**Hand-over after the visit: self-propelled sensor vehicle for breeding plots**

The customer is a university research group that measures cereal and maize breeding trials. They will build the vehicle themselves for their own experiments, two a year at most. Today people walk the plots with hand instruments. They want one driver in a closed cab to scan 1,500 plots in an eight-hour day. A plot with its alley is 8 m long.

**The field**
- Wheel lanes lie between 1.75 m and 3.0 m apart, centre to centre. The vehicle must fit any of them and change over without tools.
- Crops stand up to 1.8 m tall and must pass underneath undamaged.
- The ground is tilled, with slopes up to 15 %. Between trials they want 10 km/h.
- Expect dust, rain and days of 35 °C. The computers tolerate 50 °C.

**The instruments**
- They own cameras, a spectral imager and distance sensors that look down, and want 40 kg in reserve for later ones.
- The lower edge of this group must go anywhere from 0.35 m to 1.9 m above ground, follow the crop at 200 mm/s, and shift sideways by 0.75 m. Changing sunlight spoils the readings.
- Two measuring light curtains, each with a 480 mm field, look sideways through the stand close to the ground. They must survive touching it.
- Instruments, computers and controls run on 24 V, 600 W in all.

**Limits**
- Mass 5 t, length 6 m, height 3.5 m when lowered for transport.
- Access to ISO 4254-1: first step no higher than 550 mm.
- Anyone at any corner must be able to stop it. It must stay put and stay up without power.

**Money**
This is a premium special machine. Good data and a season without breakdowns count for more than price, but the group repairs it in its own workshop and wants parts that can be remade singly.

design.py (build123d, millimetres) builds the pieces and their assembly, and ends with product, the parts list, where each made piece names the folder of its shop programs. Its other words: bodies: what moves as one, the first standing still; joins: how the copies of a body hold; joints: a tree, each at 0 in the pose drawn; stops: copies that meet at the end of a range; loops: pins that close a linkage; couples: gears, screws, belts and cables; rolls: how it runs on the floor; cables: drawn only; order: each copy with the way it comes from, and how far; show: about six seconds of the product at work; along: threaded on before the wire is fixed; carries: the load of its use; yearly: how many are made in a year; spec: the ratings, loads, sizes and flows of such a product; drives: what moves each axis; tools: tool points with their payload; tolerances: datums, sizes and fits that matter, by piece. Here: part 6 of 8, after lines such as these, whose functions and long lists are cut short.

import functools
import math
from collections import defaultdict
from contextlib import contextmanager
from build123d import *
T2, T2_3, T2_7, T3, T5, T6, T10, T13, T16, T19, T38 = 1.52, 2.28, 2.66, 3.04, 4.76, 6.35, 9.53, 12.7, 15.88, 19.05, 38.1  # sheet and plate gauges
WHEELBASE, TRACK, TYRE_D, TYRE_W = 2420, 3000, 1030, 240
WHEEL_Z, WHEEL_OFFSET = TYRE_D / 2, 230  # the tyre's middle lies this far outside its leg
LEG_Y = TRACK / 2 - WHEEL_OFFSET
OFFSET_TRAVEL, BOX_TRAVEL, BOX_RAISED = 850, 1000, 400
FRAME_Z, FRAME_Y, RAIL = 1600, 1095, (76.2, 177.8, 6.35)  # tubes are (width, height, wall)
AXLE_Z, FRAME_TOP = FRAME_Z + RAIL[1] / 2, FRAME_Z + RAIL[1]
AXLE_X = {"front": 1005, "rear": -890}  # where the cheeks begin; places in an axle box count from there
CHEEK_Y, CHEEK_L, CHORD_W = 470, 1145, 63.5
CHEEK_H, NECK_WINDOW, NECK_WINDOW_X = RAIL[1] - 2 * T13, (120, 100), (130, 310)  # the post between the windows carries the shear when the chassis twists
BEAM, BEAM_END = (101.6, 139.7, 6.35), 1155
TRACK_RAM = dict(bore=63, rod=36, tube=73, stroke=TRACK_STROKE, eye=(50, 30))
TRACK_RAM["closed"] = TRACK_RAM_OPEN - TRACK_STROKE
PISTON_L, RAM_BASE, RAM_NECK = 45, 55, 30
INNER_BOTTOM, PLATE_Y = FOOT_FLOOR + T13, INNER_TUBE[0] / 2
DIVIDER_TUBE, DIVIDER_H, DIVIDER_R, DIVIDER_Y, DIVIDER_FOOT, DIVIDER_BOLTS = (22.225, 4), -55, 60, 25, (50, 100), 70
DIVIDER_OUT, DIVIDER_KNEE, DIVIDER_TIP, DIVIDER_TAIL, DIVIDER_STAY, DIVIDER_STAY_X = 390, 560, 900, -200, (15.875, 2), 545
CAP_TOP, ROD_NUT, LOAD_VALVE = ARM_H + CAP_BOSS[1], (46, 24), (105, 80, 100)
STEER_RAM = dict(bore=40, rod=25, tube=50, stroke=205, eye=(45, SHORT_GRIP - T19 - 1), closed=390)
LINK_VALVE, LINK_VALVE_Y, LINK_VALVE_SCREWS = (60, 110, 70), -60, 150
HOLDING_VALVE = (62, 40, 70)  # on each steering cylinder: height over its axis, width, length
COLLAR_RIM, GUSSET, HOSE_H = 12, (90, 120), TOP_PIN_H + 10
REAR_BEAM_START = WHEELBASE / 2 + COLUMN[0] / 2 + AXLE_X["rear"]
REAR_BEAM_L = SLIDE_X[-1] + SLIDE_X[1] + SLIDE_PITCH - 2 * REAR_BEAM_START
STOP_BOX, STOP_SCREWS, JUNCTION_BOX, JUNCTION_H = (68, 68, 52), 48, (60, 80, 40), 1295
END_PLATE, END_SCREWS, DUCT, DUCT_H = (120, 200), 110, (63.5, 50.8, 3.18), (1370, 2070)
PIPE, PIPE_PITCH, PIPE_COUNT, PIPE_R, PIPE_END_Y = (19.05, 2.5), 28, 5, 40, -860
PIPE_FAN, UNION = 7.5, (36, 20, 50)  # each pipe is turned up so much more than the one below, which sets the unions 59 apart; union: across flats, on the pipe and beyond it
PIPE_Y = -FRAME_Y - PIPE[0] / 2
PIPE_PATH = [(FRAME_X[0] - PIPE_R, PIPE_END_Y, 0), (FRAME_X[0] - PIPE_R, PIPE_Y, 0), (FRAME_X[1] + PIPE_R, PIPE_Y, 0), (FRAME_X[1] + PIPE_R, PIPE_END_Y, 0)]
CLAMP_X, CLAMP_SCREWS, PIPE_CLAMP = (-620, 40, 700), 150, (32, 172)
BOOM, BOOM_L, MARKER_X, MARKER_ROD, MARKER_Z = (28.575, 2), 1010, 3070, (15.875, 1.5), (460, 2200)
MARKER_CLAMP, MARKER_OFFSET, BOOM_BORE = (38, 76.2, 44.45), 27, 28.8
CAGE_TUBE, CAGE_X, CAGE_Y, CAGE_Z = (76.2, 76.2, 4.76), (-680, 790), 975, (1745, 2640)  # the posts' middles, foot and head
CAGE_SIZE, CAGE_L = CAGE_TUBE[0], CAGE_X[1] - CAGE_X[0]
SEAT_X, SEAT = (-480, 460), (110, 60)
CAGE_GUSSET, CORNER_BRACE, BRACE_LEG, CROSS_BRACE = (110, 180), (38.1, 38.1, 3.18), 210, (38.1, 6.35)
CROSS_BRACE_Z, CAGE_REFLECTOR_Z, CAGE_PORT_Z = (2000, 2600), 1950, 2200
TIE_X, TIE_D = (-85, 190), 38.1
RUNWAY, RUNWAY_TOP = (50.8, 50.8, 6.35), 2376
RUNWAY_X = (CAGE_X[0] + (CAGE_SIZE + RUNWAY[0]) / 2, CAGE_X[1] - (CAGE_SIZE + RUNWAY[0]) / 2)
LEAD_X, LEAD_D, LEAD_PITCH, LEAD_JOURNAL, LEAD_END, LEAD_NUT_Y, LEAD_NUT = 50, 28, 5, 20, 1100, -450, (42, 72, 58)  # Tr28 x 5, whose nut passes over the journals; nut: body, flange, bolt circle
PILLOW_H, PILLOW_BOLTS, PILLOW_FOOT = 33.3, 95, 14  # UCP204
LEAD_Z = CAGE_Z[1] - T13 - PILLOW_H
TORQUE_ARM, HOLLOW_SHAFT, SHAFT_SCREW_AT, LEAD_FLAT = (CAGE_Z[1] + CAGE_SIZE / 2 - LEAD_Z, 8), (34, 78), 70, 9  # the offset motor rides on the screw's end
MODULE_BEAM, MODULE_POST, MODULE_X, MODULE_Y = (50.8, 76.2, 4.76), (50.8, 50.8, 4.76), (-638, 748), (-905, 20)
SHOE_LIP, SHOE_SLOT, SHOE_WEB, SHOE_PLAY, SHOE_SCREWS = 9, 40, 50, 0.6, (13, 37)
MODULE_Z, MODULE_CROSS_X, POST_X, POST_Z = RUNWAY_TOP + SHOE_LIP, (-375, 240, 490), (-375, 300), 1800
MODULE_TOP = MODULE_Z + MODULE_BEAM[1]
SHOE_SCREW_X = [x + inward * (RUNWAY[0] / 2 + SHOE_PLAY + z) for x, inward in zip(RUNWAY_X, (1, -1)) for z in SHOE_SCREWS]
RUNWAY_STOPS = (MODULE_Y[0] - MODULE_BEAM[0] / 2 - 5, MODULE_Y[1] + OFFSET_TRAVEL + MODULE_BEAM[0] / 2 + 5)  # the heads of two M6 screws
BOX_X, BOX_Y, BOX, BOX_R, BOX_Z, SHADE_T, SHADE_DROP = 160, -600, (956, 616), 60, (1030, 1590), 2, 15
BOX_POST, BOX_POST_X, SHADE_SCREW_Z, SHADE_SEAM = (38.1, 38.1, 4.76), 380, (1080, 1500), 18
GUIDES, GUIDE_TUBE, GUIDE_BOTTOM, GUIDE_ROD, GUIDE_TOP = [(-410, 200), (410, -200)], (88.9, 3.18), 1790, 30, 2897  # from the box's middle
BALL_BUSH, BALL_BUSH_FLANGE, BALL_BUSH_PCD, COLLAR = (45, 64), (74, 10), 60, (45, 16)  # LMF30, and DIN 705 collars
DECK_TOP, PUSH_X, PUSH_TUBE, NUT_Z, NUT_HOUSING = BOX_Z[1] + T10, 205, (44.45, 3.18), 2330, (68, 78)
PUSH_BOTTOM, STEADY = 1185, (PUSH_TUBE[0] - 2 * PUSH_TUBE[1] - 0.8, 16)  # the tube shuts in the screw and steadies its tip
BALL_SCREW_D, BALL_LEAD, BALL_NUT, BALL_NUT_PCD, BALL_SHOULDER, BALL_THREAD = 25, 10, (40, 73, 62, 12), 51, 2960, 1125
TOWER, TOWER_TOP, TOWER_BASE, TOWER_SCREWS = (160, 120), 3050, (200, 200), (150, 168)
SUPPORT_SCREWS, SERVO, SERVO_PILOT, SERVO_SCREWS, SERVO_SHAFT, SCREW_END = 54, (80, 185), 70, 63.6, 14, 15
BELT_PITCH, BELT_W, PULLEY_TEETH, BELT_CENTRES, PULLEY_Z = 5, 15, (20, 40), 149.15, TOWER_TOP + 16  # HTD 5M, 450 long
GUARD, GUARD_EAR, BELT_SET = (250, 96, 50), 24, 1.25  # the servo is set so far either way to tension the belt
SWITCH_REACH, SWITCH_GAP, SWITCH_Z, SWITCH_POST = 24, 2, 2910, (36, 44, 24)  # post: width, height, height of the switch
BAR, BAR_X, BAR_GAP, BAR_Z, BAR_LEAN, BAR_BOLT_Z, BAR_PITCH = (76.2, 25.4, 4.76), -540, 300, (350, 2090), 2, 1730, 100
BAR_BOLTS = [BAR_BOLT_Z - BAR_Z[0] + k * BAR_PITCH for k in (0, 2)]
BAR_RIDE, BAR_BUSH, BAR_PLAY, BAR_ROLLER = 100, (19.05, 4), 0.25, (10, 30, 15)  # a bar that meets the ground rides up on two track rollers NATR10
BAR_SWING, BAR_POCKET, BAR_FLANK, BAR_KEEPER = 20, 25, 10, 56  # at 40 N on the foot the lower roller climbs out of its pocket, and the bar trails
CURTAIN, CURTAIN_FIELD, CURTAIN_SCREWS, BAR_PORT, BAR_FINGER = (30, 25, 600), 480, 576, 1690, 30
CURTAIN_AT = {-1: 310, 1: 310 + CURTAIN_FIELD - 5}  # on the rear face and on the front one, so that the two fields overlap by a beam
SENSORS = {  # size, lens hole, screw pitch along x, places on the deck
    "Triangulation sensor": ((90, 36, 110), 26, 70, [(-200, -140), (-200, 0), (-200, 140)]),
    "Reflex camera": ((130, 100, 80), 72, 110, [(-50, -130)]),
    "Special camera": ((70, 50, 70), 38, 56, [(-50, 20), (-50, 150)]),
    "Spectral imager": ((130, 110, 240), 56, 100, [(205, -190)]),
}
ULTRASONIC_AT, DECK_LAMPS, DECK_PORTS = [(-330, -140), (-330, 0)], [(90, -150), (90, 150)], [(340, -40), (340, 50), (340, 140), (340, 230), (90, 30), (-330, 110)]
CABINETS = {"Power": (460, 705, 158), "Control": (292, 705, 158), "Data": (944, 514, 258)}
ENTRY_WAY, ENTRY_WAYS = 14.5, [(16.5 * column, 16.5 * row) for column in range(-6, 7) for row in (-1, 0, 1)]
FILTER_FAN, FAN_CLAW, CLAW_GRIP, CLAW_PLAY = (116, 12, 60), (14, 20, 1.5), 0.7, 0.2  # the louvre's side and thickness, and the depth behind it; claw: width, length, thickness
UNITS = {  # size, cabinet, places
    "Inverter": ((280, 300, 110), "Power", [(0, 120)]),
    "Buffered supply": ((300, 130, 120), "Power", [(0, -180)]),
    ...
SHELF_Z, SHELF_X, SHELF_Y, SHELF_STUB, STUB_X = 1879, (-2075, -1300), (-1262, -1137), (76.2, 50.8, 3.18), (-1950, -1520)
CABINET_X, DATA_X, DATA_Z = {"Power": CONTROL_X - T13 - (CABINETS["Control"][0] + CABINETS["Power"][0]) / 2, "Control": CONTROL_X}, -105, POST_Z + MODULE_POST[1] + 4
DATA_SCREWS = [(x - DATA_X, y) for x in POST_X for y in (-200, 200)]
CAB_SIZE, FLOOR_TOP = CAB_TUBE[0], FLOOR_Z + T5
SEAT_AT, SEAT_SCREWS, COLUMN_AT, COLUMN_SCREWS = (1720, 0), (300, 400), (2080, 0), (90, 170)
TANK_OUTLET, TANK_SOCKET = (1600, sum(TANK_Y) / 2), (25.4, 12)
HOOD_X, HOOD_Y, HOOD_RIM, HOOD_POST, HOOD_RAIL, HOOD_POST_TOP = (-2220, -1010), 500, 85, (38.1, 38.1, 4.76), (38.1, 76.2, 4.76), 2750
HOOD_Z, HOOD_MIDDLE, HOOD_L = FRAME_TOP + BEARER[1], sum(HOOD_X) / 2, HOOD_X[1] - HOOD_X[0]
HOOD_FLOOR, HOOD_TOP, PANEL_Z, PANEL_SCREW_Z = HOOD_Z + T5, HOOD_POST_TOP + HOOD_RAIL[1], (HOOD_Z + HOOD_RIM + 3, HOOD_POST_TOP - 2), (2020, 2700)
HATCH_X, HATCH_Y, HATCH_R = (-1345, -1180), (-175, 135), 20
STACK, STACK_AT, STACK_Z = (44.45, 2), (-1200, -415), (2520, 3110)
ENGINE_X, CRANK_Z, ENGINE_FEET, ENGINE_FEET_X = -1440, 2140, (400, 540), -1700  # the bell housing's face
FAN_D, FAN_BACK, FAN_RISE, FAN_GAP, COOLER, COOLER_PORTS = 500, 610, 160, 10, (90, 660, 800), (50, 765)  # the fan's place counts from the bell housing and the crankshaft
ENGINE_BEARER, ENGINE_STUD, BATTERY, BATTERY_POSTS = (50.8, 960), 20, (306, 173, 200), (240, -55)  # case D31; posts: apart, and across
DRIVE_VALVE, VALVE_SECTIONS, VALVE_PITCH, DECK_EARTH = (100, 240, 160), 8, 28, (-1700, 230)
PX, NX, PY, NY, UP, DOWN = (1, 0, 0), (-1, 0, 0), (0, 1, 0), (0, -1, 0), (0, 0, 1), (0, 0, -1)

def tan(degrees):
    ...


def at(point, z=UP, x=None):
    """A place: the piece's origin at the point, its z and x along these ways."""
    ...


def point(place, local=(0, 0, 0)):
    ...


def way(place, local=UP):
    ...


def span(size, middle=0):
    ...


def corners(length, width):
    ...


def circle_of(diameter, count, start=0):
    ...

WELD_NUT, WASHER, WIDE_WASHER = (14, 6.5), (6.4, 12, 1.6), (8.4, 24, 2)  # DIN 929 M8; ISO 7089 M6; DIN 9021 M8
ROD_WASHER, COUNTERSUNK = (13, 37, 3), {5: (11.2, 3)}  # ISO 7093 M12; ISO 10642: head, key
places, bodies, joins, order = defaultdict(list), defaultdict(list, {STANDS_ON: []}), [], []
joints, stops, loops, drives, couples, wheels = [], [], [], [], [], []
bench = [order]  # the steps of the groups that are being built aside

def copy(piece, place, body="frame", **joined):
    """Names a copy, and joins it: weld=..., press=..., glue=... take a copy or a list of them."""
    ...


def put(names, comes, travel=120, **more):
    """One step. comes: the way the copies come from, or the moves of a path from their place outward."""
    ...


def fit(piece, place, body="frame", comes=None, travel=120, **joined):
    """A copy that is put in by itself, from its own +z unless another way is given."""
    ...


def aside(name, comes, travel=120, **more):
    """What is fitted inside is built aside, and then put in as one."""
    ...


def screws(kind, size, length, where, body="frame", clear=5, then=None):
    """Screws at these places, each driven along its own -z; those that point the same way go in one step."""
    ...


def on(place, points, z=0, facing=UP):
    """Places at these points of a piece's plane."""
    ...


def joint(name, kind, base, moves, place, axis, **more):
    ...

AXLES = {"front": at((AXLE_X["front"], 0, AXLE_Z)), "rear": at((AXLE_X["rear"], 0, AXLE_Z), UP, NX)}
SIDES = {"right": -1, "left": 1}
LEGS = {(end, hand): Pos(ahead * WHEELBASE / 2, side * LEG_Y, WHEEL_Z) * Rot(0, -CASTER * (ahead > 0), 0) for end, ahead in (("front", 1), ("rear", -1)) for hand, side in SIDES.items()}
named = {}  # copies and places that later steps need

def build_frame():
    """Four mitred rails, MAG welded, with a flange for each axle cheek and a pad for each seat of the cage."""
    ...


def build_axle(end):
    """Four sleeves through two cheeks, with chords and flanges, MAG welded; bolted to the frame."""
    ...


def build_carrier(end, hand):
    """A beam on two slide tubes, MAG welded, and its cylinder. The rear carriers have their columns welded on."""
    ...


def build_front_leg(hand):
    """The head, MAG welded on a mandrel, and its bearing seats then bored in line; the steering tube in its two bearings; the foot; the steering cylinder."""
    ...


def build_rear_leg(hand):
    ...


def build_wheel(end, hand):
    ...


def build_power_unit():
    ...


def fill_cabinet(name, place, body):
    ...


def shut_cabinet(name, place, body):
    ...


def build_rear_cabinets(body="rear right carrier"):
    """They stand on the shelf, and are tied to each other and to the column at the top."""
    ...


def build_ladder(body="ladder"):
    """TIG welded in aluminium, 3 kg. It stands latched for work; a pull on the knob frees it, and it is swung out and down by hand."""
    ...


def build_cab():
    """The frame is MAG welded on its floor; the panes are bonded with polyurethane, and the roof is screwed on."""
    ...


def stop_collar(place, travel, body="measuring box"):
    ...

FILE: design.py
def build_measuring_box(centre, body="measuring box"):
    """Ring, posts, deck and push tube are TIG welded."""
    deck_top, middle = centre * Pos(0, 0, DECK_TOP), (BOX_Z[0] - SHADE_DROP + DECK_TOP) / 2
    ring = fit("Box ring", centre * Pos(0, 0, BOX_Z[0]), body)
    stands = [*[(x, side * (BOX[1] - BOX_POST[1]) / 2, 90 + 90 * side) for x in span(2 * BOX_POST_X) for side in (-1, 1)], *[(side * (BOX[0] - BOX_POST[1]) / 2, 0, 90 * side) for side in (-1, 1)]]
    posts = [fit("Box post", centre * Pos(x, y, BOX_Z[0] + T10) * Rot(0, 0, turn), body, weld=ring) for x, y, turn in stands]
    deck = fit("Box deck", centre * Pos(0, 0, BOX_Z[1]), body, weld=posts)
    push = fit("Push tube", centre * Pos(PUSH_X, 0, PUSH_BOTTOM), body, travel=400, weld=deck)
    fit("Nut housing", centre * Pos(PUSH_X, 0, NUT_Z - NUT_HOUSING[1]), body, weld=push)
    fit("Push tube plug", centre * at((PUSH_X, 0, PUSH_BOTTOM), DOWN), body, travel=250, press=push)
    for name, (_, _, pitch, where) in SENSORS.items():
        for place in on(deck_top, where):
            fit(name, place, body)
            screws("Button screw", 5, 16, on(place, [(x, 0) for x in span(pitch)], -T10, DOWN), body, 600)
    put([copy("Ultrasonic sensor", place, body) for place in on(deck_top, ULTRASONIC_AT)], UP)
    put([copy("Sensor port", place, body) for place in on(deck_top, DECK_PORTS)], UP)
    put([copy("Halogen lamp", place, body) for place in on(deck_top, DECK_LAMPS, -T10, DOWN)], DOWN, 600)
    for place in on(centre, GUIDES, BOX_Z[0]):
        fit("Guide rod", place * Pos(0, 0, T10), body, travel=600)
        stop_collar(place * Pos(0, 0, GUIDE_BOTTOM - BALL_BUSH_FLANGE[1] - BOX_TRAVEL + BOX_RAISED - COLLAR[1] - BOX_Z[0]), 1800)
        screws("Socket screw", 12, 30, [place * at((0, 0, 0), DOWN)], body)
    for side in (-1, 1):
        half = centre * at((0, side * (BOX[1] / 2 + SHADE_T), middle), (0, -side, 0), (side, 0, 0))
        fit("Shade", half, body, (0, side, 0), 330)
        screws("Button screw", 4, 8, [half * spot for z in SHADE_SCREW_Z for end in (-1, 1) for spot in (at((end * (BOX_POST_X + SHADE_SEAM / 2), z - middle, 0), DOWN),
                                      at((end * (BOX[0] / 2 + SHADE_T), z - middle, BOX[1] / 2 + SHADE_T - SHADE_SEAM / 2), (end, 0, 0)))], body)


def build_module(body="module"):
    """The aluminium frame, TIG welded; the box on its rods and ball screw; the data cabinet and the light curtains."""
    centre, z, plate_top = Pos(BOX_X, BOX_Y, 0), MODULE_Z + MODULE_BEAM[1] / 2, MODULE_TOP + T10
    near = fit("Module beam", at((MODULE_X[0], MODULE_Y[0], z), PX), body)
    cross = [fit("Module cross beam", at((x, MODULE_Y[0] + MODULE_BEAM[0] / 2, z), PY), body, weld=near) for x in MODULE_CROSS_X]
    far = fit("Module beam", at((MODULE_X[0], MODULE_Y[1], z), PX), body, PY, weld=cross)
    posts = [fit("Module post", Pos(x, y, POST_Z) * Rot(0, 0, 180 * (y < 0)), body, DOWN, weld=beam) for x, y, beam in ((POST_X[0], MODULE_Y[0], near), (POST_X[0], MODULE_Y[1], far), (POST_X[1], MODULE_Y[1], far))]
    low = fit("Bar beam", at((POST_X[0], MODULE_Y[0] + MODULE_POST[0] / 2, POST_Z + MODULE_POST[1] / 2), PY), body, DOWN, weld=posts[:2])
    for y in span(BAR_GAP, BOX_Y):
        fit("Bar plate", at((POST_X[0] - MODULE_POST[0] / 2, y + BAR[1] / 2 + BAR_PLAY + T19, POST_Z), NY), body, NX, weld=low)
    plate = fit("Module plate", centre * Pos(0, 0, MODULE_TOP), body, weld=[near, *cross])
    fit("Nut post", at((LEAD_X, LEAD_NUT_Y, LEAD_Z), NY), body, UP, weld=plate)
    low_end = centre * at((GUIDES[1][0], GUIDES[1][1] + COLLAR[0] / 2 + SWITCH_GAP + SWITCH_REACH, plate_top), NY)
    fit("Switch post", low_end, body, UP, weld=plate)
    for place in on(centre, GUIDES):
        guide = fit("Guide tube", place * Pos(0, 0, GUIDE_BOTTOM + T10), body, DOWN, weld=plate)
        fit("Guide end plate", place * Pos(0, 0, GUIDE_BOTTOM), body, DOWN, weld=guide)
    for place in [*on(centre, GUIDES, plate_top), *on(centre, GUIDES, GUIDE_BOTTOM, DOWN)]:
        fit("Ball bush", place, body)
        screws("Socket screw", 6, 20, on(place, circle_of(BALL_BUSH_PCD, 4, 45), BALL_BUSH_FLANGE[1]), body)
    data = at((DATA_X, MODULE_Y[1] - MODULE_POST[1] / 2, DATA_Z + CABINETS["Data"][1] / 2), NY)
    with aside("data cabinet", [(0, -10, 0), (1300, 0, 0)]):
        fill_cabinet("Data", data, body)
        for side in (-1, 1):
            fit("Large cable bush", data * at((side * CABINETS["Data"][0] / 2, -150, CABINETS["Data"][2] / 2), (side, 0, 0)), body, press="Data cabinet-1")
    screws("Socket screw", 6, 16, on(data, DATA_SCREWS, -MODULE_POST[2], DOWN), body, MODULE_POST[1])
    shut_cabinet("Data", data, body)
    with aside("measuring box", DOWN, 1200):
        build_measuring_box(centre)
    for place in on(centre, GUIDES, plate_top + BALL_BUSH_FLANGE[1] + BOX_RAISED):
        stop_collar(place, 60)
    for place in on(centre, GUIDES, GUIDE_TOP):  # the upper collars can't slip past these
        fit("Rod washer", place, "measuring box")
        screws("Socket screw", 12, 30, [place * Pos(0, 0, ROD_WASHER[2])], "measuring box")
    stops.append({"joint": "box", "at": -BOX_RAISED, "between": ["Stop collar-3", "Ball bush-1"]})
    stops.append({"joint": "box", "at": BOX_TRAVEL - BOX_RAISED, "between": ["Stop collar-1", "Ball bush-3"]})

    axis, servo = centre * Pos(PUSH_X, 0, 0), centre * Pos(PUSH_X - BELT_CENTRES, 0, 0)
    with aside("ball screw", UP, 720):
        nut, screw = put([copy("Ball nut", axis * Pos(0, 0, NUT_Z), "measuring box"), copy("Ball screw", axis * Pos(0, 0, BALL_SHOULDER), "ball screw")], UP)
        steady = axis * at((0, 0, BALL_SHOULDER - BALL_THREAD), DOWN)
        fit("Screw steady", steady, "ball screw")
        fit("Wide washer", steady * Pos(0, 0, STEADY[1]), "ball screw")
        screws("Socket screw", 8, 30, [steady * Pos(0, 0, STEADY[1] + WIDE_WASHER[2])], "ball screw")
    screws("Socket screw", 6, 25, on(axis, circle_of(BALL_NUT_PCD, 4, 45), NUT_Z + BALL_NUT[3]), "measuring box", 790)
    housing, _ = put([copy("Support housing", axis * Pos(0, 0, BALL_SHOULDER), body), copy("Support ring", axis * Pos(0, 0, BALL_SHOULDER), "ball screw")], UP)
    fit("Screw lock nut", axis * Pos(0, 0, TOWER_TOP + 1), "ball screw")
    with aside("tower", UP, 700):
        base = fit("Tower base", axis * Pos(0, 0, plate_top), body)
        web = axis * at((0, -TOWER[1] / 2, (TOWER_TOP + plate_top + T10) / 2), PY, NX)
        tower = fit("Tower", web, body, UP, weld=base)
        fit("Tower head", axis * Pos(0, 0, TOWER_TOP), body, weld=tower)
    screws("Socket screw", 8, 20, on(axis, corners(*TOWER_SCREWS), plate_top + T10), body)
    screws("Button screw", 6, 20, on(axis, corners(SUPPORT_SCREWS, SUPPORT_SCREWS), TOWER_TOP + T10), body)
    fit("Limit switch", low_end * Pos(0, SWITCH_POST[2], 0) * at((0, 0, 0), DOWN), body, travel=60)  # sees the upper collar come down
    fit("Limit switch", axis * at((0, -TOWER[1] / 2, SWITCH_Z), NY), body)  # sees the nut's housing come up
    motor = put([copy("Servo case", servo * Pos(0, 0, TOWER_TOP), body), copy("Servo rotor", servo * Pos(0, 0, TOWER_TOP), "servo rotor")], [(0, 0, -60), (-200, 0, 0)])
    put([copy("Washer", place, body) for place in on(servo, corners(SERVO_SCREWS, SERVO_SCREWS), TOWER_TOP + T10)], UP)
    screws("Button screw", 6, 20, on(servo, corners(SERVO_SCREWS, SERVO_SCREWS), TOWER_TOP + T10 + WASHER[2]), body)
    pulleys = []
    for piece, place, shaft, turns in (("Motor pulley", servo, SERVO_SHAFT, "servo rotor"), ("Screw pulley", axis, SCREW_END, "ball screw")):
        pulleys.append(fit(piece, place * Pos(0, 0, PULLEY_Z), turns))
        screws("Set screw", 5, 6, [place * at((0, shaft / 2 + 6, PULLEY_Z + 4), PY)], turns, 100)
    belt = copy("Toothed belt", servo * Pos(0, 0, PULLEY_Z + 10.5), body)
    bench[-1].append({"put": [belt], "in_place": "wound"})  # an endless belt, slipped over the pulleys with the servo loosened
    guard = centre * Pos(PUSH_X - BELT_CENTRES / 2, 0, TOWER_TOP + T10)
    fit("Belt guard", guard * at((0, 0, GUARD[2]), DOWN, PY), body, UP)
    screws("Button screw", 5, 10, on(guard, corners(GUARD[0] - 130, GUARD[1] + GUARD_EAR), T2), body)
    joint("box", "slide", body, "measuring box", centre * Pos(*GUIDES[0], plate_top), UP, range=[-BOX_RAISED, BOX_TRAVEL - BOX_RAISED])
    joint("ball screw", "hinge", body, "ball screw", axis * Pos(0, 0, BALL_SHOULDER), UP)
    joint("servo", "hinge", body, "servo rotor", servo * Pos(0, 0, TOWER_TOP), UP)
    couples.append({"follows": "ball screw", "drive": "box", "ratio": -360 / BALL_LEAD, "between": [screw, nut], "unit": True})
    couples.append({"follows": "servo", "drive": "ball screw", "between": pulleys, "belt": belt})
    drives.append({"joint": "box", "by": motor, "rated": 2000, "peak": 6000, "speed": 250, "brake": True})

    for k, y in enumerate(span(BAR_GAP, BOX_Y)):
        bar, riding = Pos(BAR_X, y, BAR_Z[0]) * Rot(0, BAR_LEAN, 0), f"curtain bar {k + 1}"
        with aside(riding, NX, 300):
            hanging = fit("Curtain bar", bar, riding)
            fit("Bar foot", bar * at((0, 0, 0), DOWN), riding, press=hanging)
            for face, middle in CURTAIN_AT.items():  # the windows face each other
                curtain = bar * at((face * BAR[0] / 2, 0, middle), (face, 0, 0), (0, 0, face * (2 * k - 1)))
                fit("Light curtain", curtain, riding)
                screws("Button screw", 4, 10, on(curtain, [(x, 0) for x in span(CURTAIN_SCREWS)], 4), riding)
            fit("Sensor port", bar * at((0, -BAR[1] / 2, BAR_PORT), NY), riding)
        screws("Socket screw", 10, 45, [bar * at((0, BAR[1] / 2 - BAR[2], s), NY) for s in BAR_BOLTS], riding, BAR[1])
        bolts, spacing, rollers = [bar * at((0, BAR[1] / 2, s), PY, UP) for s in BAR_BOLTS], T19 + 2 * BAR_PLAY, []
        put([copy("Bar bush", bolt, riding) for bolt in bolts], PY, 45)
        for bolt, level in zip(bolts, ("lower", "upper")):
            seat, rolling = bolt * Pos(0, 0, spacing - BAR_ROLLER[2]), f"{riding} {level} roller"
            rollers.append(put([copy("Bar roller core", seat, riding), copy("Bar roller", seat, rolling)], PY, 45)[1])
        fit("Bar keeper", bolts[0] * Pos(0, 0, spacing), riding, travel=40)
        put([copy("Nut M10", bolt * Pos(0, 0, spacing + T5), riding) for bolt in bolts], PY, 40)
        joint(riding, "turn-slide", body, riding, bar * Pos(0, 0, BAR_BOLTS[1]), way(bar), about=list(PY), range={"slide": [0, BAR_RIDE], "turn": [0, BAR_SWING]},
              after={f"{riding}.slide": BAR_POCKET + 5}, holds_by="load")  # the ground pushes it up and back, and it falls into its pocket again
        for bolt, level in zip(bolts, ("lower", "upper")):
            joint(f"{riding} {level} roller", "hinge", riding, f"{riding} {level} roller", bolt, PY)
        stops.extend({"joint": f"{riding}.slide", "at": end, "between": [rollers[1], f"Bar plate-{k + 1}"]} for end in (0, BAR_RIDE))
        stops.extend({"joint": f"{riding}.turn", "at": end, "between": [rollers[0], f"Bar plate-{k + 1}"]} for end in (0, BAR_SWING))

def build_cage():
    """The cage is MAG welded; the module is lowered into it, and the two go into the frame as one."""
    low, high, inner = CAGE_Z[0] + CAGE_SIZE / 2, CAGE_Z[1] + CAGE_SIZE / 2, CAGE_Y - CAGE_SIZE / 2
    with aside("cage", UP, 2400):
        posts, sills, rails = {}, {}, {}
        for side in (-1, 1):
            y = side * CAGE_Y
            if side > 0:
                cross = [fit("Cage cross sill", at((x, -inner, low), PY), weld=posts[x, -1]) for x in CAGE_X]
            for k, x in enumerate(CAGE_X):
                posts[x, side] = fit("Cage post", Pos(x, y, CAGE_Z[0]) * Rot(0, 0, 90 + 90 * side), weld=([sills[side]] if k else []) + ([cross[k]] if side > 0 else []))
                if not k:
                    sills[side] = fit("Cage side sill", at((x + CAGE_SIZE / 2, y, low), PX), weld=posts[x, side])
            for x, inward in zip(CAGE_X, (1, -1)):
                fit("Cage gusset", at((x + inward * CAGE_SIZE / 2, y + side * 24 + inward * T6 / 2, CAGE_Z[0] + CAGE_SIZE), (0, -inward, 0), (inward, 0, 0)), comes=(0, side, 0), weld=[posts[x, side], sills[side]])
            for x in SEAT_X:
                fit("Seat lug", Pos(x, side * (FRAME_Y - RAIL[0] / 2), FRAME_TOP + T19) * Rot(0, 0, 90 - 90 * side), comes=(0, side, 0), weld=sills[side])
            rails[side] = fit("Cage side rail", at((CAGE_X[0], y, high), PX, (0, -side, 0)), comes=UP, weld=[posts[x, side] for x in CAGE_X])
            fit("Pillow pad", at((LEAD_X, y, CAGE_Z[1]), DOWN), weld=rails[side])
        fit("Nut plate", at((LEAD_X, CAGE_Y + CAGE_SIZE / 2, high), PY), weld=rails[1])
        for x, inward in zip(CAGE_X, (1, -1)):
            rail = fit("Cage cross rail", at((x, -CAGE_Y, high), PY, (inward, 0, 0)), comes=UP, weld=list(rails.values()))
            for side in (-1, 1):
                start = (x + inward * CAGE_SIZE / 2, side * (inner - BRACE_LEG), high)
                fit("Corner brace", at(start, (inward, side, 0), (-inward, side, 0)), comes=UP, weld=[rail, rails[side]])
        for x, post_x, inward in zip(RUNWAY_X, CAGE_X, (1, -1)):
            fit("Runway", at((x, -CAGE_Y - CAGE_SIZE / 2, RUNWAY_TOP - RUNWAY[1] / 2), PY, (inward, 0, 0)), comes=(inward, 0, 0), weld=[posts[post_x, side] for side in (-1, 1)])
        fit("Cross brace", at((sum(CAGE_X) / 2, CAGE_Y + CAGE_SIZE / 2, sum(CROSS_BRACE_Z) / 2), PY), weld=[posts[x, 1] for x in CAGE_X])
        with aside("module", [(0, 0, 2), (0, 420, 0), (0, 0, 600), (20, 0, 0), (0, 0, 1900)]):
            build_module()
        shoes, ends = [], []
        for x, inward in zip(RUNWAY_X, (1, -1)):
            face = (x + inward * RUNWAY[0] / 2, RUNWAY_TOP - RUNWAY[1] / 2)
            shoes += [fit("Module shoe", at((face[0] + inward * SHOE_PLAY, y, face[1]), (-inward, 0, 0), UP), "module", (inward, 0, 0), 60) for y in MODULE_Y]
            for y in RUNWAY_STOPS:
                ends += screws("Socket screw", 6, 12, [at((face[0], y, face[1]), (inward, 0, 0))], then=(0, math.copysign(300, y), 0))
        screws("Socket screw", 8, 30, [Pos(x, y, MODULE_Z + MODULE_BEAM[2]) for x in SHOE_SCREW_X for y in MODULE_Y], "module", MODULE_BEAM[1])
        lead, turning = at((LEAD_X, 0, LEAD_Z), PY, NX), "offset screw"
        nut, screw = put([copy("Lead nut", lead * Pos(0, 0, LEAD_NUT_Y), "module"), copy("Lead screw", lead, turning)], [(0, 560, 0), (0, 0, -10), (0, 1600, 0)])
        screws("Socket screw", 6, 30, on(lead, circle_of(LEAD_NUT[2], 4, 45), LEAD_NUT_Y + 12), "module")
        for side in (-1, 1):
            bearing = at((LEAD_X, side * CAGE_Y, LEAD_Z), (0, side, 0), (-side, 0, 0))
            put([copy("Pillow housing", bearing), copy("Pillow ring", bearing, turning)], (0, side, 0), 150)
            screws("Hexagon bolt", 10, 25, [bearing * at((x, PILLOW_H - PILLOW_FOOT, 0), NY) for x in span(PILLOW_BOLTS)])
            screws("Set screw", 6, 6, [bearing * at((0, -LEAD_JOURNAL / 2 - 6, 16), NY)], turning)
        seat = lead * Pos(0, 0, CAGE_Y + CAGE_SIZE / 2 + T10)
        motor = put([copy("Offset motor case", seat), copy("Offset motor shaft", seat, turning)], PY)
        screws("Hexagon bolt", 8, 16, [seat * Pos(0, *TORQUE_ARM)], clear=80)
        screws("Set screw", 6, 8, [seat * at((0, -LEAD_FLAT - 8, SHAFT_SCREW_AT), NY)], turning, 100)
        for x in TIE_X:
            fit("Tie bar", at((x, -inner, high), PY), comes=[(0, 0, 120)] if x < 0 else [(0, 0, 90), (-100, 0, 0)])
            screws("Socket screw", 12, 30, [at((x, side * (inner + CAGE_TUBE[2]), high), (0, side, 0)) for side in (-1, 1)], clear=CAGE_SIZE)
        for x in CAGE_X:
            for side in (-1, 1):
                fit("Reflector", at((x, side * (CAGE_Y + CAGE_SIZE / 2), CAGE_REFLECTOR_Z), (0, side, 0)))
            fit("Sensor port", at((x, CAGE_Y + CAGE_SIZE / 2, CAGE_PORT_Z), PY))
    screws("Hexagon bolt", 16, 30, [Pos(x, side * (FRAME_Y - RAIL[0] / 2), FRAME_TOP + T19 + T13) for x in SEAT_X for side in (-1, 1)])
    joint("offset", "slide", "frame", "module", Pos(RUNWAY_X[0], MODULE_Y[0], RUNWAY_TOP), PY, range=[0, OFFSET_TRAVEL], holds_by=[nut, screw])
    joint("offset screw", "hinge", "frame", turning, lead, PY)
    couples.append({"follows": "offset screw", "drive": "offset", "ratio": -360 / LEAD_PITCH, "between": [screw, nut], "unit": True})
    drives.append({"joint": "offset", "by": motor, "rated": 2000, "peak": 3000, "speed": 12.5, "brake": True})  # 5.7 N m at 150 rpm on the self-locking screw
    stops.extend({"joint": "offset", "at": end, "between": [shoes[k], ends[k]]} for k, end in enumerate((0, OFFSET_TRAVEL)))


def build_fittings():
    """Oil pipes, marker and tail lamps."""
    pipes = []
    for k in range(PIPE_COUNT):
        place = Pos(0, PIPE_Y, AXLE_Z + (k - (PIPE_COUNT - 1) / 2) * PIPE_PITCH) * Rot(k * PIPE_FAN, 0, 0) * Pos(0, -PIPE_Y, 0)
        with aside(f"oil pipe {k + 1}", NY, 500):
            pipes.append(fit("Oil pipe", place))
            put([copy("Pipe union", place * at(PIPE_PATH[end], PY), crimp=pipes[-1]) for end in (0, -1)], way(place, PY), 40)
    for x in CLAMP_X:
        clamp = at((x + T19 / 2, -FRAME_Y, AXLE_Z), NX, NY)
        fit("Pipe clamp", clamp, comes=NY, clamp=pipes)
        screws("Socket screw", 6, 40, [clamp * at((PIPE_CLAMP[0], y, T19 / 2), PX) for y in span(CLAMP_SCREWS)])
    body, end = "front right carrier", at((AXLE_X["front"] + BEAM_END + T13, -LEG_Y, AXLE_Z), PX)
    with aside("marker boom", PX):
        foot = fit("Marker foot", end, body)
        boom = fit("Marker boom", end * Pos(0, 0, T10), body, weld=foot)
    screws("Hexagon bolt", 10, 20, on(end, [(0, z) for z in span(END_SCREWS)], T10), body)
    clamp = at((MARKER_X, -LEG_Y, AXLE_Z), PX, UP)
    fit("Marker clamp", clamp, body, travel=200)
    rod = fit("Marker rod", Pos(MARKER_X, -LEG_Y - MARKER_OFFSET, MARKER_Z[0]), body, travel=1300)
    fit("Boom plug", end * Pos(0, 0, T10 + BOOM_L), body, press=boom)
    for z, facing in zip(MARKER_Z, (DOWN, UP)):
        fit("Rod plug", at((MARKER_X, -LEG_Y - MARKER_OFFSET, z), facing), body, press=rod)
    screws("Set screw", 8, 16, [clamp * at((0, -BOOM[0] / 2 - 16, 0), NY), clamp * at((0, MARKER_OFFSET + MARKER_ROD[0] / 2 + 16, 0), PY)], body)
    for hand, side in SIDES.items():
        x = AXLE_X["rear"] - REAR_BEAM_START - REAR_BEAM_L - T13
        for piece, z in zip(("Reversing horn", "Tail lamp"), span(END_SCREWS, AXLE_Z)):
            fit(piece, at((x, side * LEG_Y, z), NX), f"rear {hand} carrier")


build_frame()
for axle_end in AXLES:
    build_axle(axle_end)
for corner in LEGS:
    build_carrier(*corner)
for leg_hand in SIDES:
    build_front_leg(leg_hand)
    build_rear_leg(leg_hand)
for corner in LEGS:
    build_wheel(*corner)
build_power_unit()
build_rear_cabinets()
build_cab()
build_ladder()
build_cage()
build_fittings()


# ================================================================ hoses and cables
# A sleeved bundle or a loom is drawn as one cable, and hose unions, plugs and clips are left out
cables, free_ways = [], list(ENTRY_WAYS)
HOSE, SUPPLY, POWER, DATA, EARTH = "black rubber", "#4a1d1d rubber", "#26282a rubber", "#3a3d40 rubber", "#9db52a plastic"
OVER_AXLE, UNDER_DECK, ON_DECK = FRAME_TOP + 12, HOOD_Z - 55, HOOD_FLOOR + 70
HATCH = (sum(HATCH_X) / 2, sum(HATCH_Y) / 2)
TRUNK = [(-1040, 250, 0), (-1040, 540, 0), (-905, 620, 0), (-910, FRAME_Y + 65, 0), (860, FRAME_Y + 65, 0), (930, FRAME_Y + 65, 140), (930, 300, 140), (1060, 300, 140), (1150, 300, 0)]  # round the frame's left side, clear of the legs at any track
MOTOR_Y, MOTOR_PORT = LEG_Y + PLATE_Y + T19 - 135, (90, 0, -135)
REAR_ARC = [(-1600, 1575), (-1770, 1450)], [(-2035, 930), (-2020, 680), (-1840, 490), (-1610, 475), (-1420, WHEEL_Z)]  # on the carrier, and on the foot
HANGS = object()  # in a route: from here on it hangs, or is laid again
FRONT_ARC = [(1050, 1720), (1042, 1625), (1020, 1530), (1005, 1400)], [(825, 1020), (790, 920), (700, 830), (615, 630), (620, 440), (730, 340), (880, 370), (990, 480)]  # 1650 long from the carrier's last point; 1470 are needed at full lift


def cable(diameter, finish, *route, hangs=False):
    """The route is points, and the names of the bodies that carry them. It is laid in straights with round corners, or it hangs through its points."""
    body, points, loose = "frame", [], []
    for stop in route:
        if stop is HANGS:
            hangs = not hangs
        elif isinstance(stop, str):
            body = stop
        else:
            points.append((body, Vector(stop)))
            loose.append(hangs)
    runs = [b - a for (_, a), (_, b) in zip(points, points[1:])]
    through = [(*points[0], runs[0])]
    for k, ((body, corner), into, out) in enumerate(zip(points[1:], runs, runs[1:]), 1):
        if loose[k]:
            through.append((body, corner, into.normalized() + out.normalized()))
        else:
            back = min(diameter * max(4, 3 * tan(into.get_angle(out) / 2)), 0.48 * into.length, 0.48 * out.length)
            through += [(body, corner - into.normalized() * back, into), (body, corner + out.normalized() * back, out)]
    through.append((*points[-1], runs[-1]))
    cables.append({"d": diameter, "finish": finish, "through": [[body, [round(v, 1) for v in p], [round(v, 3) for v in w.normalized()]] for body, p, w in through]})


def spot(piece, local, number=1):
    """A point of a copy."""
    return point(places[piece][number - 1], local)


def socket(piece, local, facing, out=40, number=1):
    """A lead's last two points: it comes straight into a face."""
    return [spot(piece, Vector(local) + Vector(facing) * out, number), spot(piece, local, number)]


def trunk(lane, rise=0):
    """From under the hatch to the front axle box; nine lanes lie side by side."""
    across, up = 22 * (lane % 3 - 1), 22 * (lane // 3 - 1) + rise
    return [(HATCH_X[1] - 40 + across, 95 + min(up, 22), AXLE_Z + up), *[(x + across, y + across, AXLE_Z + z + up) for x, y, z in TRUNK]]


def pipe_end(number, end):
    """A hose's last two points, into the rear (0) or front (1) union of an oil pipe, counted from below."""
    return socket("Pipe union", (0, 0, UNION[2]), UP, 50, 2 * number + end + 1)


def cooler_port(y, level, out=125):
    """A hose's last two points, past the fan's guard into the cooler's lower (0) or upper (1) tank."""
    return socket("Cooler pack", (COOLER[0] / 2, y, COOLER_PORTS[level]), PX, out)


def stop_lead(end, hand, number):
    """On the foot: from the hoses through under the wheel motor, and below the crop divider to the stop button."""
    low, out = DIVIDER_H - 20, DIVIDER_OUT + DIVIDER_TUBE[0] / 2 + T6 + 12
    route = [(-150, -40, low - 30), (190, -40, low - 30), (260, DIVIDER_Y, low), (DIVIDER_STAY_X, DIVIDER_Y, low), (DIVIDER_STAY_X, DIVIDER_OUT, low), (130, DIVIDER_OUT, low), (60, out, low), (0, out, low)]
    return [*[point(LEGS[end, hand], (x, SIDES[hand] * y, h)) for x, y, h in route], *socket("Stop station", (0, -STOP_BOX[1] / 2, 12), NY, 40, number)]


def unit_plug(unit, across=0, number=1):
    """A lead into the plugs of a unit in a cabinet, from just inside the door."""
    (_, height, depth), home, _ = UNITS[unit]
    return socket(unit, (across, 14 - height / 2, depth - 5), UP, CABINETS[home][2] - 18 - depth, number)


def fan_plug(number):
    """A flat twin lead's last two points, into the terminals of a filter fan."""
    return socket("Filter fan", (-45, 0, 8 - FILTER_FAN[2]), NX, 45, number)


def from_cabinet(name, unit, across=0):
    """Down through the shelf, and with slack across the track slide to the engine deck's underside. Each of the control cabinet's cables takes the next free way of its entry."""
    x, y, lead = CABINET_X[name] + across, SHELF_Y[1] - 60, unit_plug(unit, across)[::-1]
    if name == "Control":
        x, y, _ = spot("Cable entry", (*free_ways.pop(), 0))
    return ["rear right carrier", *lead, (x, lead[1][1], SHELF_Z + 80), (x, y, SHELF_Z + 50), (x, y, UNDER_DECK - 30), (x, y + 150, UNDER_DECK - 20), "frame", (x, 120 - HOOD_Y, UNDER_DECK)]


def to_main_switch(across):
    """Up through the shelf."""
    x, y, switch = CABINET_X["Power"] + across, SHELF_Y[1] - 60, socket("Main switch", (0, 0, -22), DOWN, 30)
    return [(x, y, UNDER_DECK - 30), (x, y, SHELF_Z + 60), (*switch[0][:2], SHELF_Z + 70), *switch]


def lay_drive_hoses():
    port = lambda y, z: spot("Drive valve", (-DRIVE_VALVE[0] / 2, y, z))
    for k, (hand, side) in enumerate(SIDES.items()):
        y, pipes = side * MOTOR_Y, (3 * k, 3 * k + 1)
        inlet, start = port(50 * k - 95, 135), port(15 + 67 * k, 70)
        cable(25, HOSE, (-1380 + 50 * k, -56, CRANK_Z - 30), (-1365 + 55 * k, -145 + 25 * k, CRANK_Z - 45), (-1240, inlet[1] - 25, inlet[2] + 10), (-1185, *inlet[1:]), inlet, hangs=True)
        cable(64, HOSE, start, (-1215, start[1], start[2] - 12), (-1265, start[1], HOOD_Z - 30), (-1270, side * 120, 1640), (-1275, side * 300, 1545), f"rear {hand} carrier", (-1330, side * 1050, 1545),
              (-1440, side * 1170, 1560), *[(x, y, z) for x, z in REAR_ARC[0]], f"rear {hand} foot", *[(x, y, z) for x, z in REAR_ARC[1]], spot("Wheel motor case", MOTOR_PORT, 3 + k), hangs=True)
        window = AXLE_X["rear"] - NECK_WINDOW_X[1] + 25 * side
        for number, up in zip(pipes, span(24)):
            start, rear, z = port(50 * k - 95, 70 + up), pipe_end(number, 0), AXLE_Z + up
            cable(22, HOSE, start, (-1205 - up, start[1], start[2] - 12), (-1245 - up, start[1] - 10, HOOD_Z - 30), (window - 15, -240, z + 10), (window, 60 - CHEEK_Y, z), (window + 20, -25 - CHEEK_Y, z),
                  (-1120, -525, z), (-1040, -585, z), (-945, -660, rear[0][2]), *rear, hangs=True)  # inboard of the column at the narrowest track
        across = [(1045, -665, 1750), (1055, -665, 1890)] if side < 0 else [(995, -640, 1900), (985, -500, 1905), (985, 0, 1905), (1000, 500, 1910)]
        arc = [(1055, side * 760, 1950), f"front {hand} carrier", (1050, side * 1120, 1900), *[(x, y, z) for x, z in FRONT_ARC[0]],
               f"front {hand} foot", *[(x, y, z) for x, z in FRONT_ARC[1]], spot("Wheel motor case", MOTOR_PORT, 1 + k)]
        for number, diameter in zip(pipes, (45, 22)):  # the second hose joins the sleeve of the first
            cable(diameter, HOSE, *pipe_end(number, 1)[::-1], *across, *arc, hangs=True)
        lane, start = trunk(3 * k + 2)[:-2], port(105 - 25 * k, 135)  # brake line and drain go round by the trunk, and join the sleeve
        over = [(1010, 100, 1935), (1020, -500, 1935)] if side < 0 else [(1030, 260, 1900), (1050, 420, 1930)]
        cable(20, HOSE, start, (lane[0][0], *start[1:]), *lane, HANGS, *over, *arc)
        named["sleeve", hand] = [*over, *arc[:-2]]  # the stop button's lead joins it too, and leaves it short of the motor
    cable(19, HOSE, *socket("Drive valve", (30, DRIVE_VALVE[1] / 2, 120), PY)[::-1], (-1110, 150, 2150), spot("Oil tank", (130, -115, 290)))  # the motors' drains
    cable(16, HOSE, (-1400, 56, CRANK_Z + 50), (-1425, 150, CRANK_Z + 50), (-1425, 285, CRANK_Z + 50), (-1940, 285, CRANK_Z + 50), *cooler_port(285, 0))  # the pump's case drain cools the loop


def lay_cylinder_hoses():
    """Two hoses to each cylinder; the lifts' pairs share a sleeve with the leads of load valve and stroke sensor."""
    valves = lambda k, x, y: [*socket("Valve block", (30 * (k % 3) - 30, 115, 45 + 30 * (k // 3)), PY, 25 + 12 * (k % 3))[::-1], (x, y, ON_DECK + 20 * (k // 3))]
    ports = lambda piece, ram, number: [socket(piece, (ram["tube"] / 2 + 10, 0, z), PX, 55, number) for z in (RAM_BASE + 8, RAM_BASE + PISTON_L + ram["stroke"] - 8)]
    for k, (hand, side) in enumerate(SIDES.items()):
        for end, (front, rear) in enumerate(zip(ports("Track barrel", TRACK_RAM, 1 + k), ports("Track barrel", TRACK_RAM, 3 + k))):
            lane, x = trunk(k, -13 * end), HATCH_X[0] + 18 + 13 * end
            cable(12, HOSE, *valves(k, *lane[0][:2]), *lane, (1330, front[0][1], AXLE_Z + 30), (1400, front[0][1], front[0][2]), *front)
            cable(12, HOSE, *valves(2 + k, x, side * 90), (x, side * 90, UNDER_DECK), (-1420, rear[0][1], UNDER_DECK), (rear[0][0], rear[0][1], UNDER_DECK), rear[1])
        for diameter, y in ((20, 20), (12, -20)):
            cable(diameter, HOSE, *valves(4 + k, *trunk(3 + k)[0][:2]), *trunk(3 + k), (1250, side * 200, 1780), (1330, side * 330, 1900), f"front {hand} carrier", (1340, side * 940, 2030), (1335, side * 930, 2380), (1250, side * 1050, 2690),
                  f"{hand} steering", *socket("Load valve", (LOAD_VALVE[0] / 2 + 18, y, 75), PX, 55, 1 + k))
        duct, top = spot("Hose duct", (0, 0, 0), 1 + k), WHEEL_Z + HOSE_H
        cable(30, HOSE, *valves(6 + k, HATCH[0], side * 110), (HATCH[0], side * 110, AXLE_Z + 60), (duct[0], side * 250, 1570), f"rear {hand} carrier", (*duct[:2], 1570),
              HANGS, (*duct[:2], top - 320), (*duct[:2], top - 260), (-1230, side * 1160, top - 120), (-1350, side * 1175, top - 50), (-1385, side * 1235, top - 10), (-1330, side * LEG_Y, top), (-WHEELBASE / 2 - 58, side * LEG_Y, top))
        piston, rod = socket("Steering barrel", (HOLDING_VALVE[0], 0, RAM_BASE + 8), PX, 55, 1 + k), ports("Steering barrel", STEER_RAM, 1 + k)[1]
        cable(12, HOSE, (COLUMN_AT[0], side * 22, FLOOR_TOP), (COLUMN_AT[0], side * 22, OVER_AXLE), (1300, side * 60, OVER_AXLE), (1150, side * 400, 2000), f"front {hand} carrier", (1060, side * 600, piston[0][2] - 20),
              f"{hand} steering barrel", *piston)
        cable(12, HOSE, f"{hand} steering barrel", *rod[::-1], f"front {hand} carrier", (985, side * 620, rod[0][2] + 20), "frame", (940, LINK_VALVE_Y + side * 200, 2050),
              *socket("Link valve", (0, side * 35, LINK_VALVE[2]), UP, 70))  # the rod sides are linked, so that both wheels steer together
    rear, front = pipe_end(2, 0), pipe_end(2, 1)
    cable(19, HOSE, (-1110, -38, CRANK_Z), (-1110, -155, CRANK_Z), (-1205, -155, 2060), (-1205, -155, AXLE_Z), (-1020, -300, AXLE_Z), (-1020, -560, AXLE_Z), (rear[0][0], -690, rear[0][2]), *rear)
    cable(19, HOSE, *front[::-1], (1000, -660, front[0][2]), (1030, -590, AXLE_Z), (1112, -520, AXLE_Z), (1112, -300, AXLE_Z), (1380, -100, OVER_AXLE), (COLUMN_AT[0] - 20, 0, OVER_AXLE), (COLUMN_AT[0] - 20, 0, FLOOR_TOP))
    lane = trunk(7, 15)
    cable(16, HOSE, (COLUMN_AT[0] + 20, -8, FLOOR_TOP), (COLUMN_AT[0] + 20, -8, OVER_AXLE - 8), (SEAT_AT[0], -45, OVER_AXLE - 8), (1380, -45, OVER_AXLE - 8), *lane[::-1], (*lane[0][:2], 2620),
          *socket("Oil tank", (-70, -50, 725), NY, 50))  # back from the steering valve
    cable(10, HOSE, *socket("Link valve", (0, LINK_VALVE[1] / 2, 45), PY, 60)[::-1], *lane[-3::-1], (*lane[0][:2], 2620), *socket("Oil tank", (-70, -50, 725), NY, 50))


def lay_engine_room():
    cable(32, HOSE, *socket("Oil tank", (50, -115, 256), NY)[::-1], (-1195, 38, CRANK_Z))
    cable(32, HOSE, *socket("Oil tank", (-90, -115, 256), NY)[::-1], (-1335, 56, CRANK_Z))
    cable(19, HOSE, (-1195, -38, CRANK_Z), (-1195, -230, CRANK_Z), (-1290, -230, ON_DECK + 30), spot("Valve block", (50, 65, 100)))
    cable(22, HOSE, *socket("Valve block", (-50, -60, 70), NX)[::-1], (-1550, -380, ON_DECK), (-1930, -380, ON_DECK), *cooler_port(-285, 0))
    cable(22, HOSE, *cooler_port(290, 1, 200)[::-1], (-1750, 300, 2610), (-1480, 300, 2610), spot("Oil tank", (-120, 0, 725)))
    for level, (x, z) in enumerate(((-370, -40), (-430, 205))):  # coolant
        cable(34, HOSE, *socket("Diesel engine", (x, -130, z), NY, 95 + 45 * level)[::-1], *cooler_port(-225 - 45 * level, level, 130 + 70 * level))
    cable(50, "grey steel", *socket("Diesel engine", (-150, -120, 290), PX, 30)[::-1], (-1470, -260, 2430), *socket("Silencer", (-110, 0, STACK_Z[0] - HOOD_FLOOR - 90), NX, 30), hangs=True)
    x, y = trunk(2)[0][:2]
    cable(11, HOSE, *socket("Diesel engine", (-300, 130, 60), PY, 90)[::-1], (-1440, 220, 2200), (-1420, 140, ON_DECK), (x, y, ON_DECK), *trunk(2), (1300, -300, AXLE_Z + 20), (1330, -300, 1800), (TANK_OUTLET[0], -300, 1800),
          *socket("Fuel cock", (23, 0, 28), PX, 70))  # fuel
    back = socket("Return pipe", (23, 0, 28), PX, 119)
    cable(9, HOSE, *socket("Diesel engine", (-260, 130, 80), PY, 75)[::-1], (-1445, 205, 2220), (-1420, 130, ON_DECK + 12), (x, y, ON_DECK + 12), *trunk(2, 10), (1300, -280, AXLE_Z + 30), (1330, -280, 1805),
          (back[0][0], -340, 1805), (*back[0][:2], 1805), *back)  # the pump's overflow and the injectors' leak-off
    plus, minus = socket("Battery fuse", (0, 0, 32), UP, 36)[::-1], socket("Battery", (-BATTERY_POSTS[0] / 2, BATTERY_POSTS[1], BATTERY[2] + 18), UP, 50)[::-1]
    cable(14, SUPPLY, *plus, (-1590, 280, 2640), (-1560, -220, 2640), (-1600, -260, 2200), *socket("Diesel engine", (-160, -205, 20), NY, 55))
    cable(14, HOSE, *minus, *socket("Diesel engine", (-370, 130, 0), PY, 60))
    cable(10, EARTH, *socket("Diesel engine", (-320, 130, -60), PY, 50)[::-1], (DECK_EARTH[0] - 70, DECK_EARTH[1], ON_DECK - 30), spot("Earth tag", (-21, 0, 4)))  # bridges the rubber mounts
    cable(12, SUPPLY, *plus, *socket("Diesel engine", (-415, 200, 170), PX, 50))
    to_cabinet = lambda y: [(-1448, y + 120, 2060), (-1400, y, ON_DECK), (-1320, y, ON_DECK), (-1320, y, UNDER_DECK), (CABINET_X["Power"], -200, UNDER_DECK)]
    cable(16, SUPPLY, *socket("Battery fuse", (22, 30, 16), PX, 110)[::-1], *to_cabinet(110), "rear right carrier", (CABINET_X["Power"], SHELF_Y[1] + 90, UNDER_DECK - 20), *to_main_switch(0))
    cable(16, HOSE, *minus, (-1448, minus[1][1] - 30, minus[1][2]), *to_cabinet(90), "rear right carrier", *from_cabinet("Power", "Inverter", -12)[-3:0:-1])  # the return
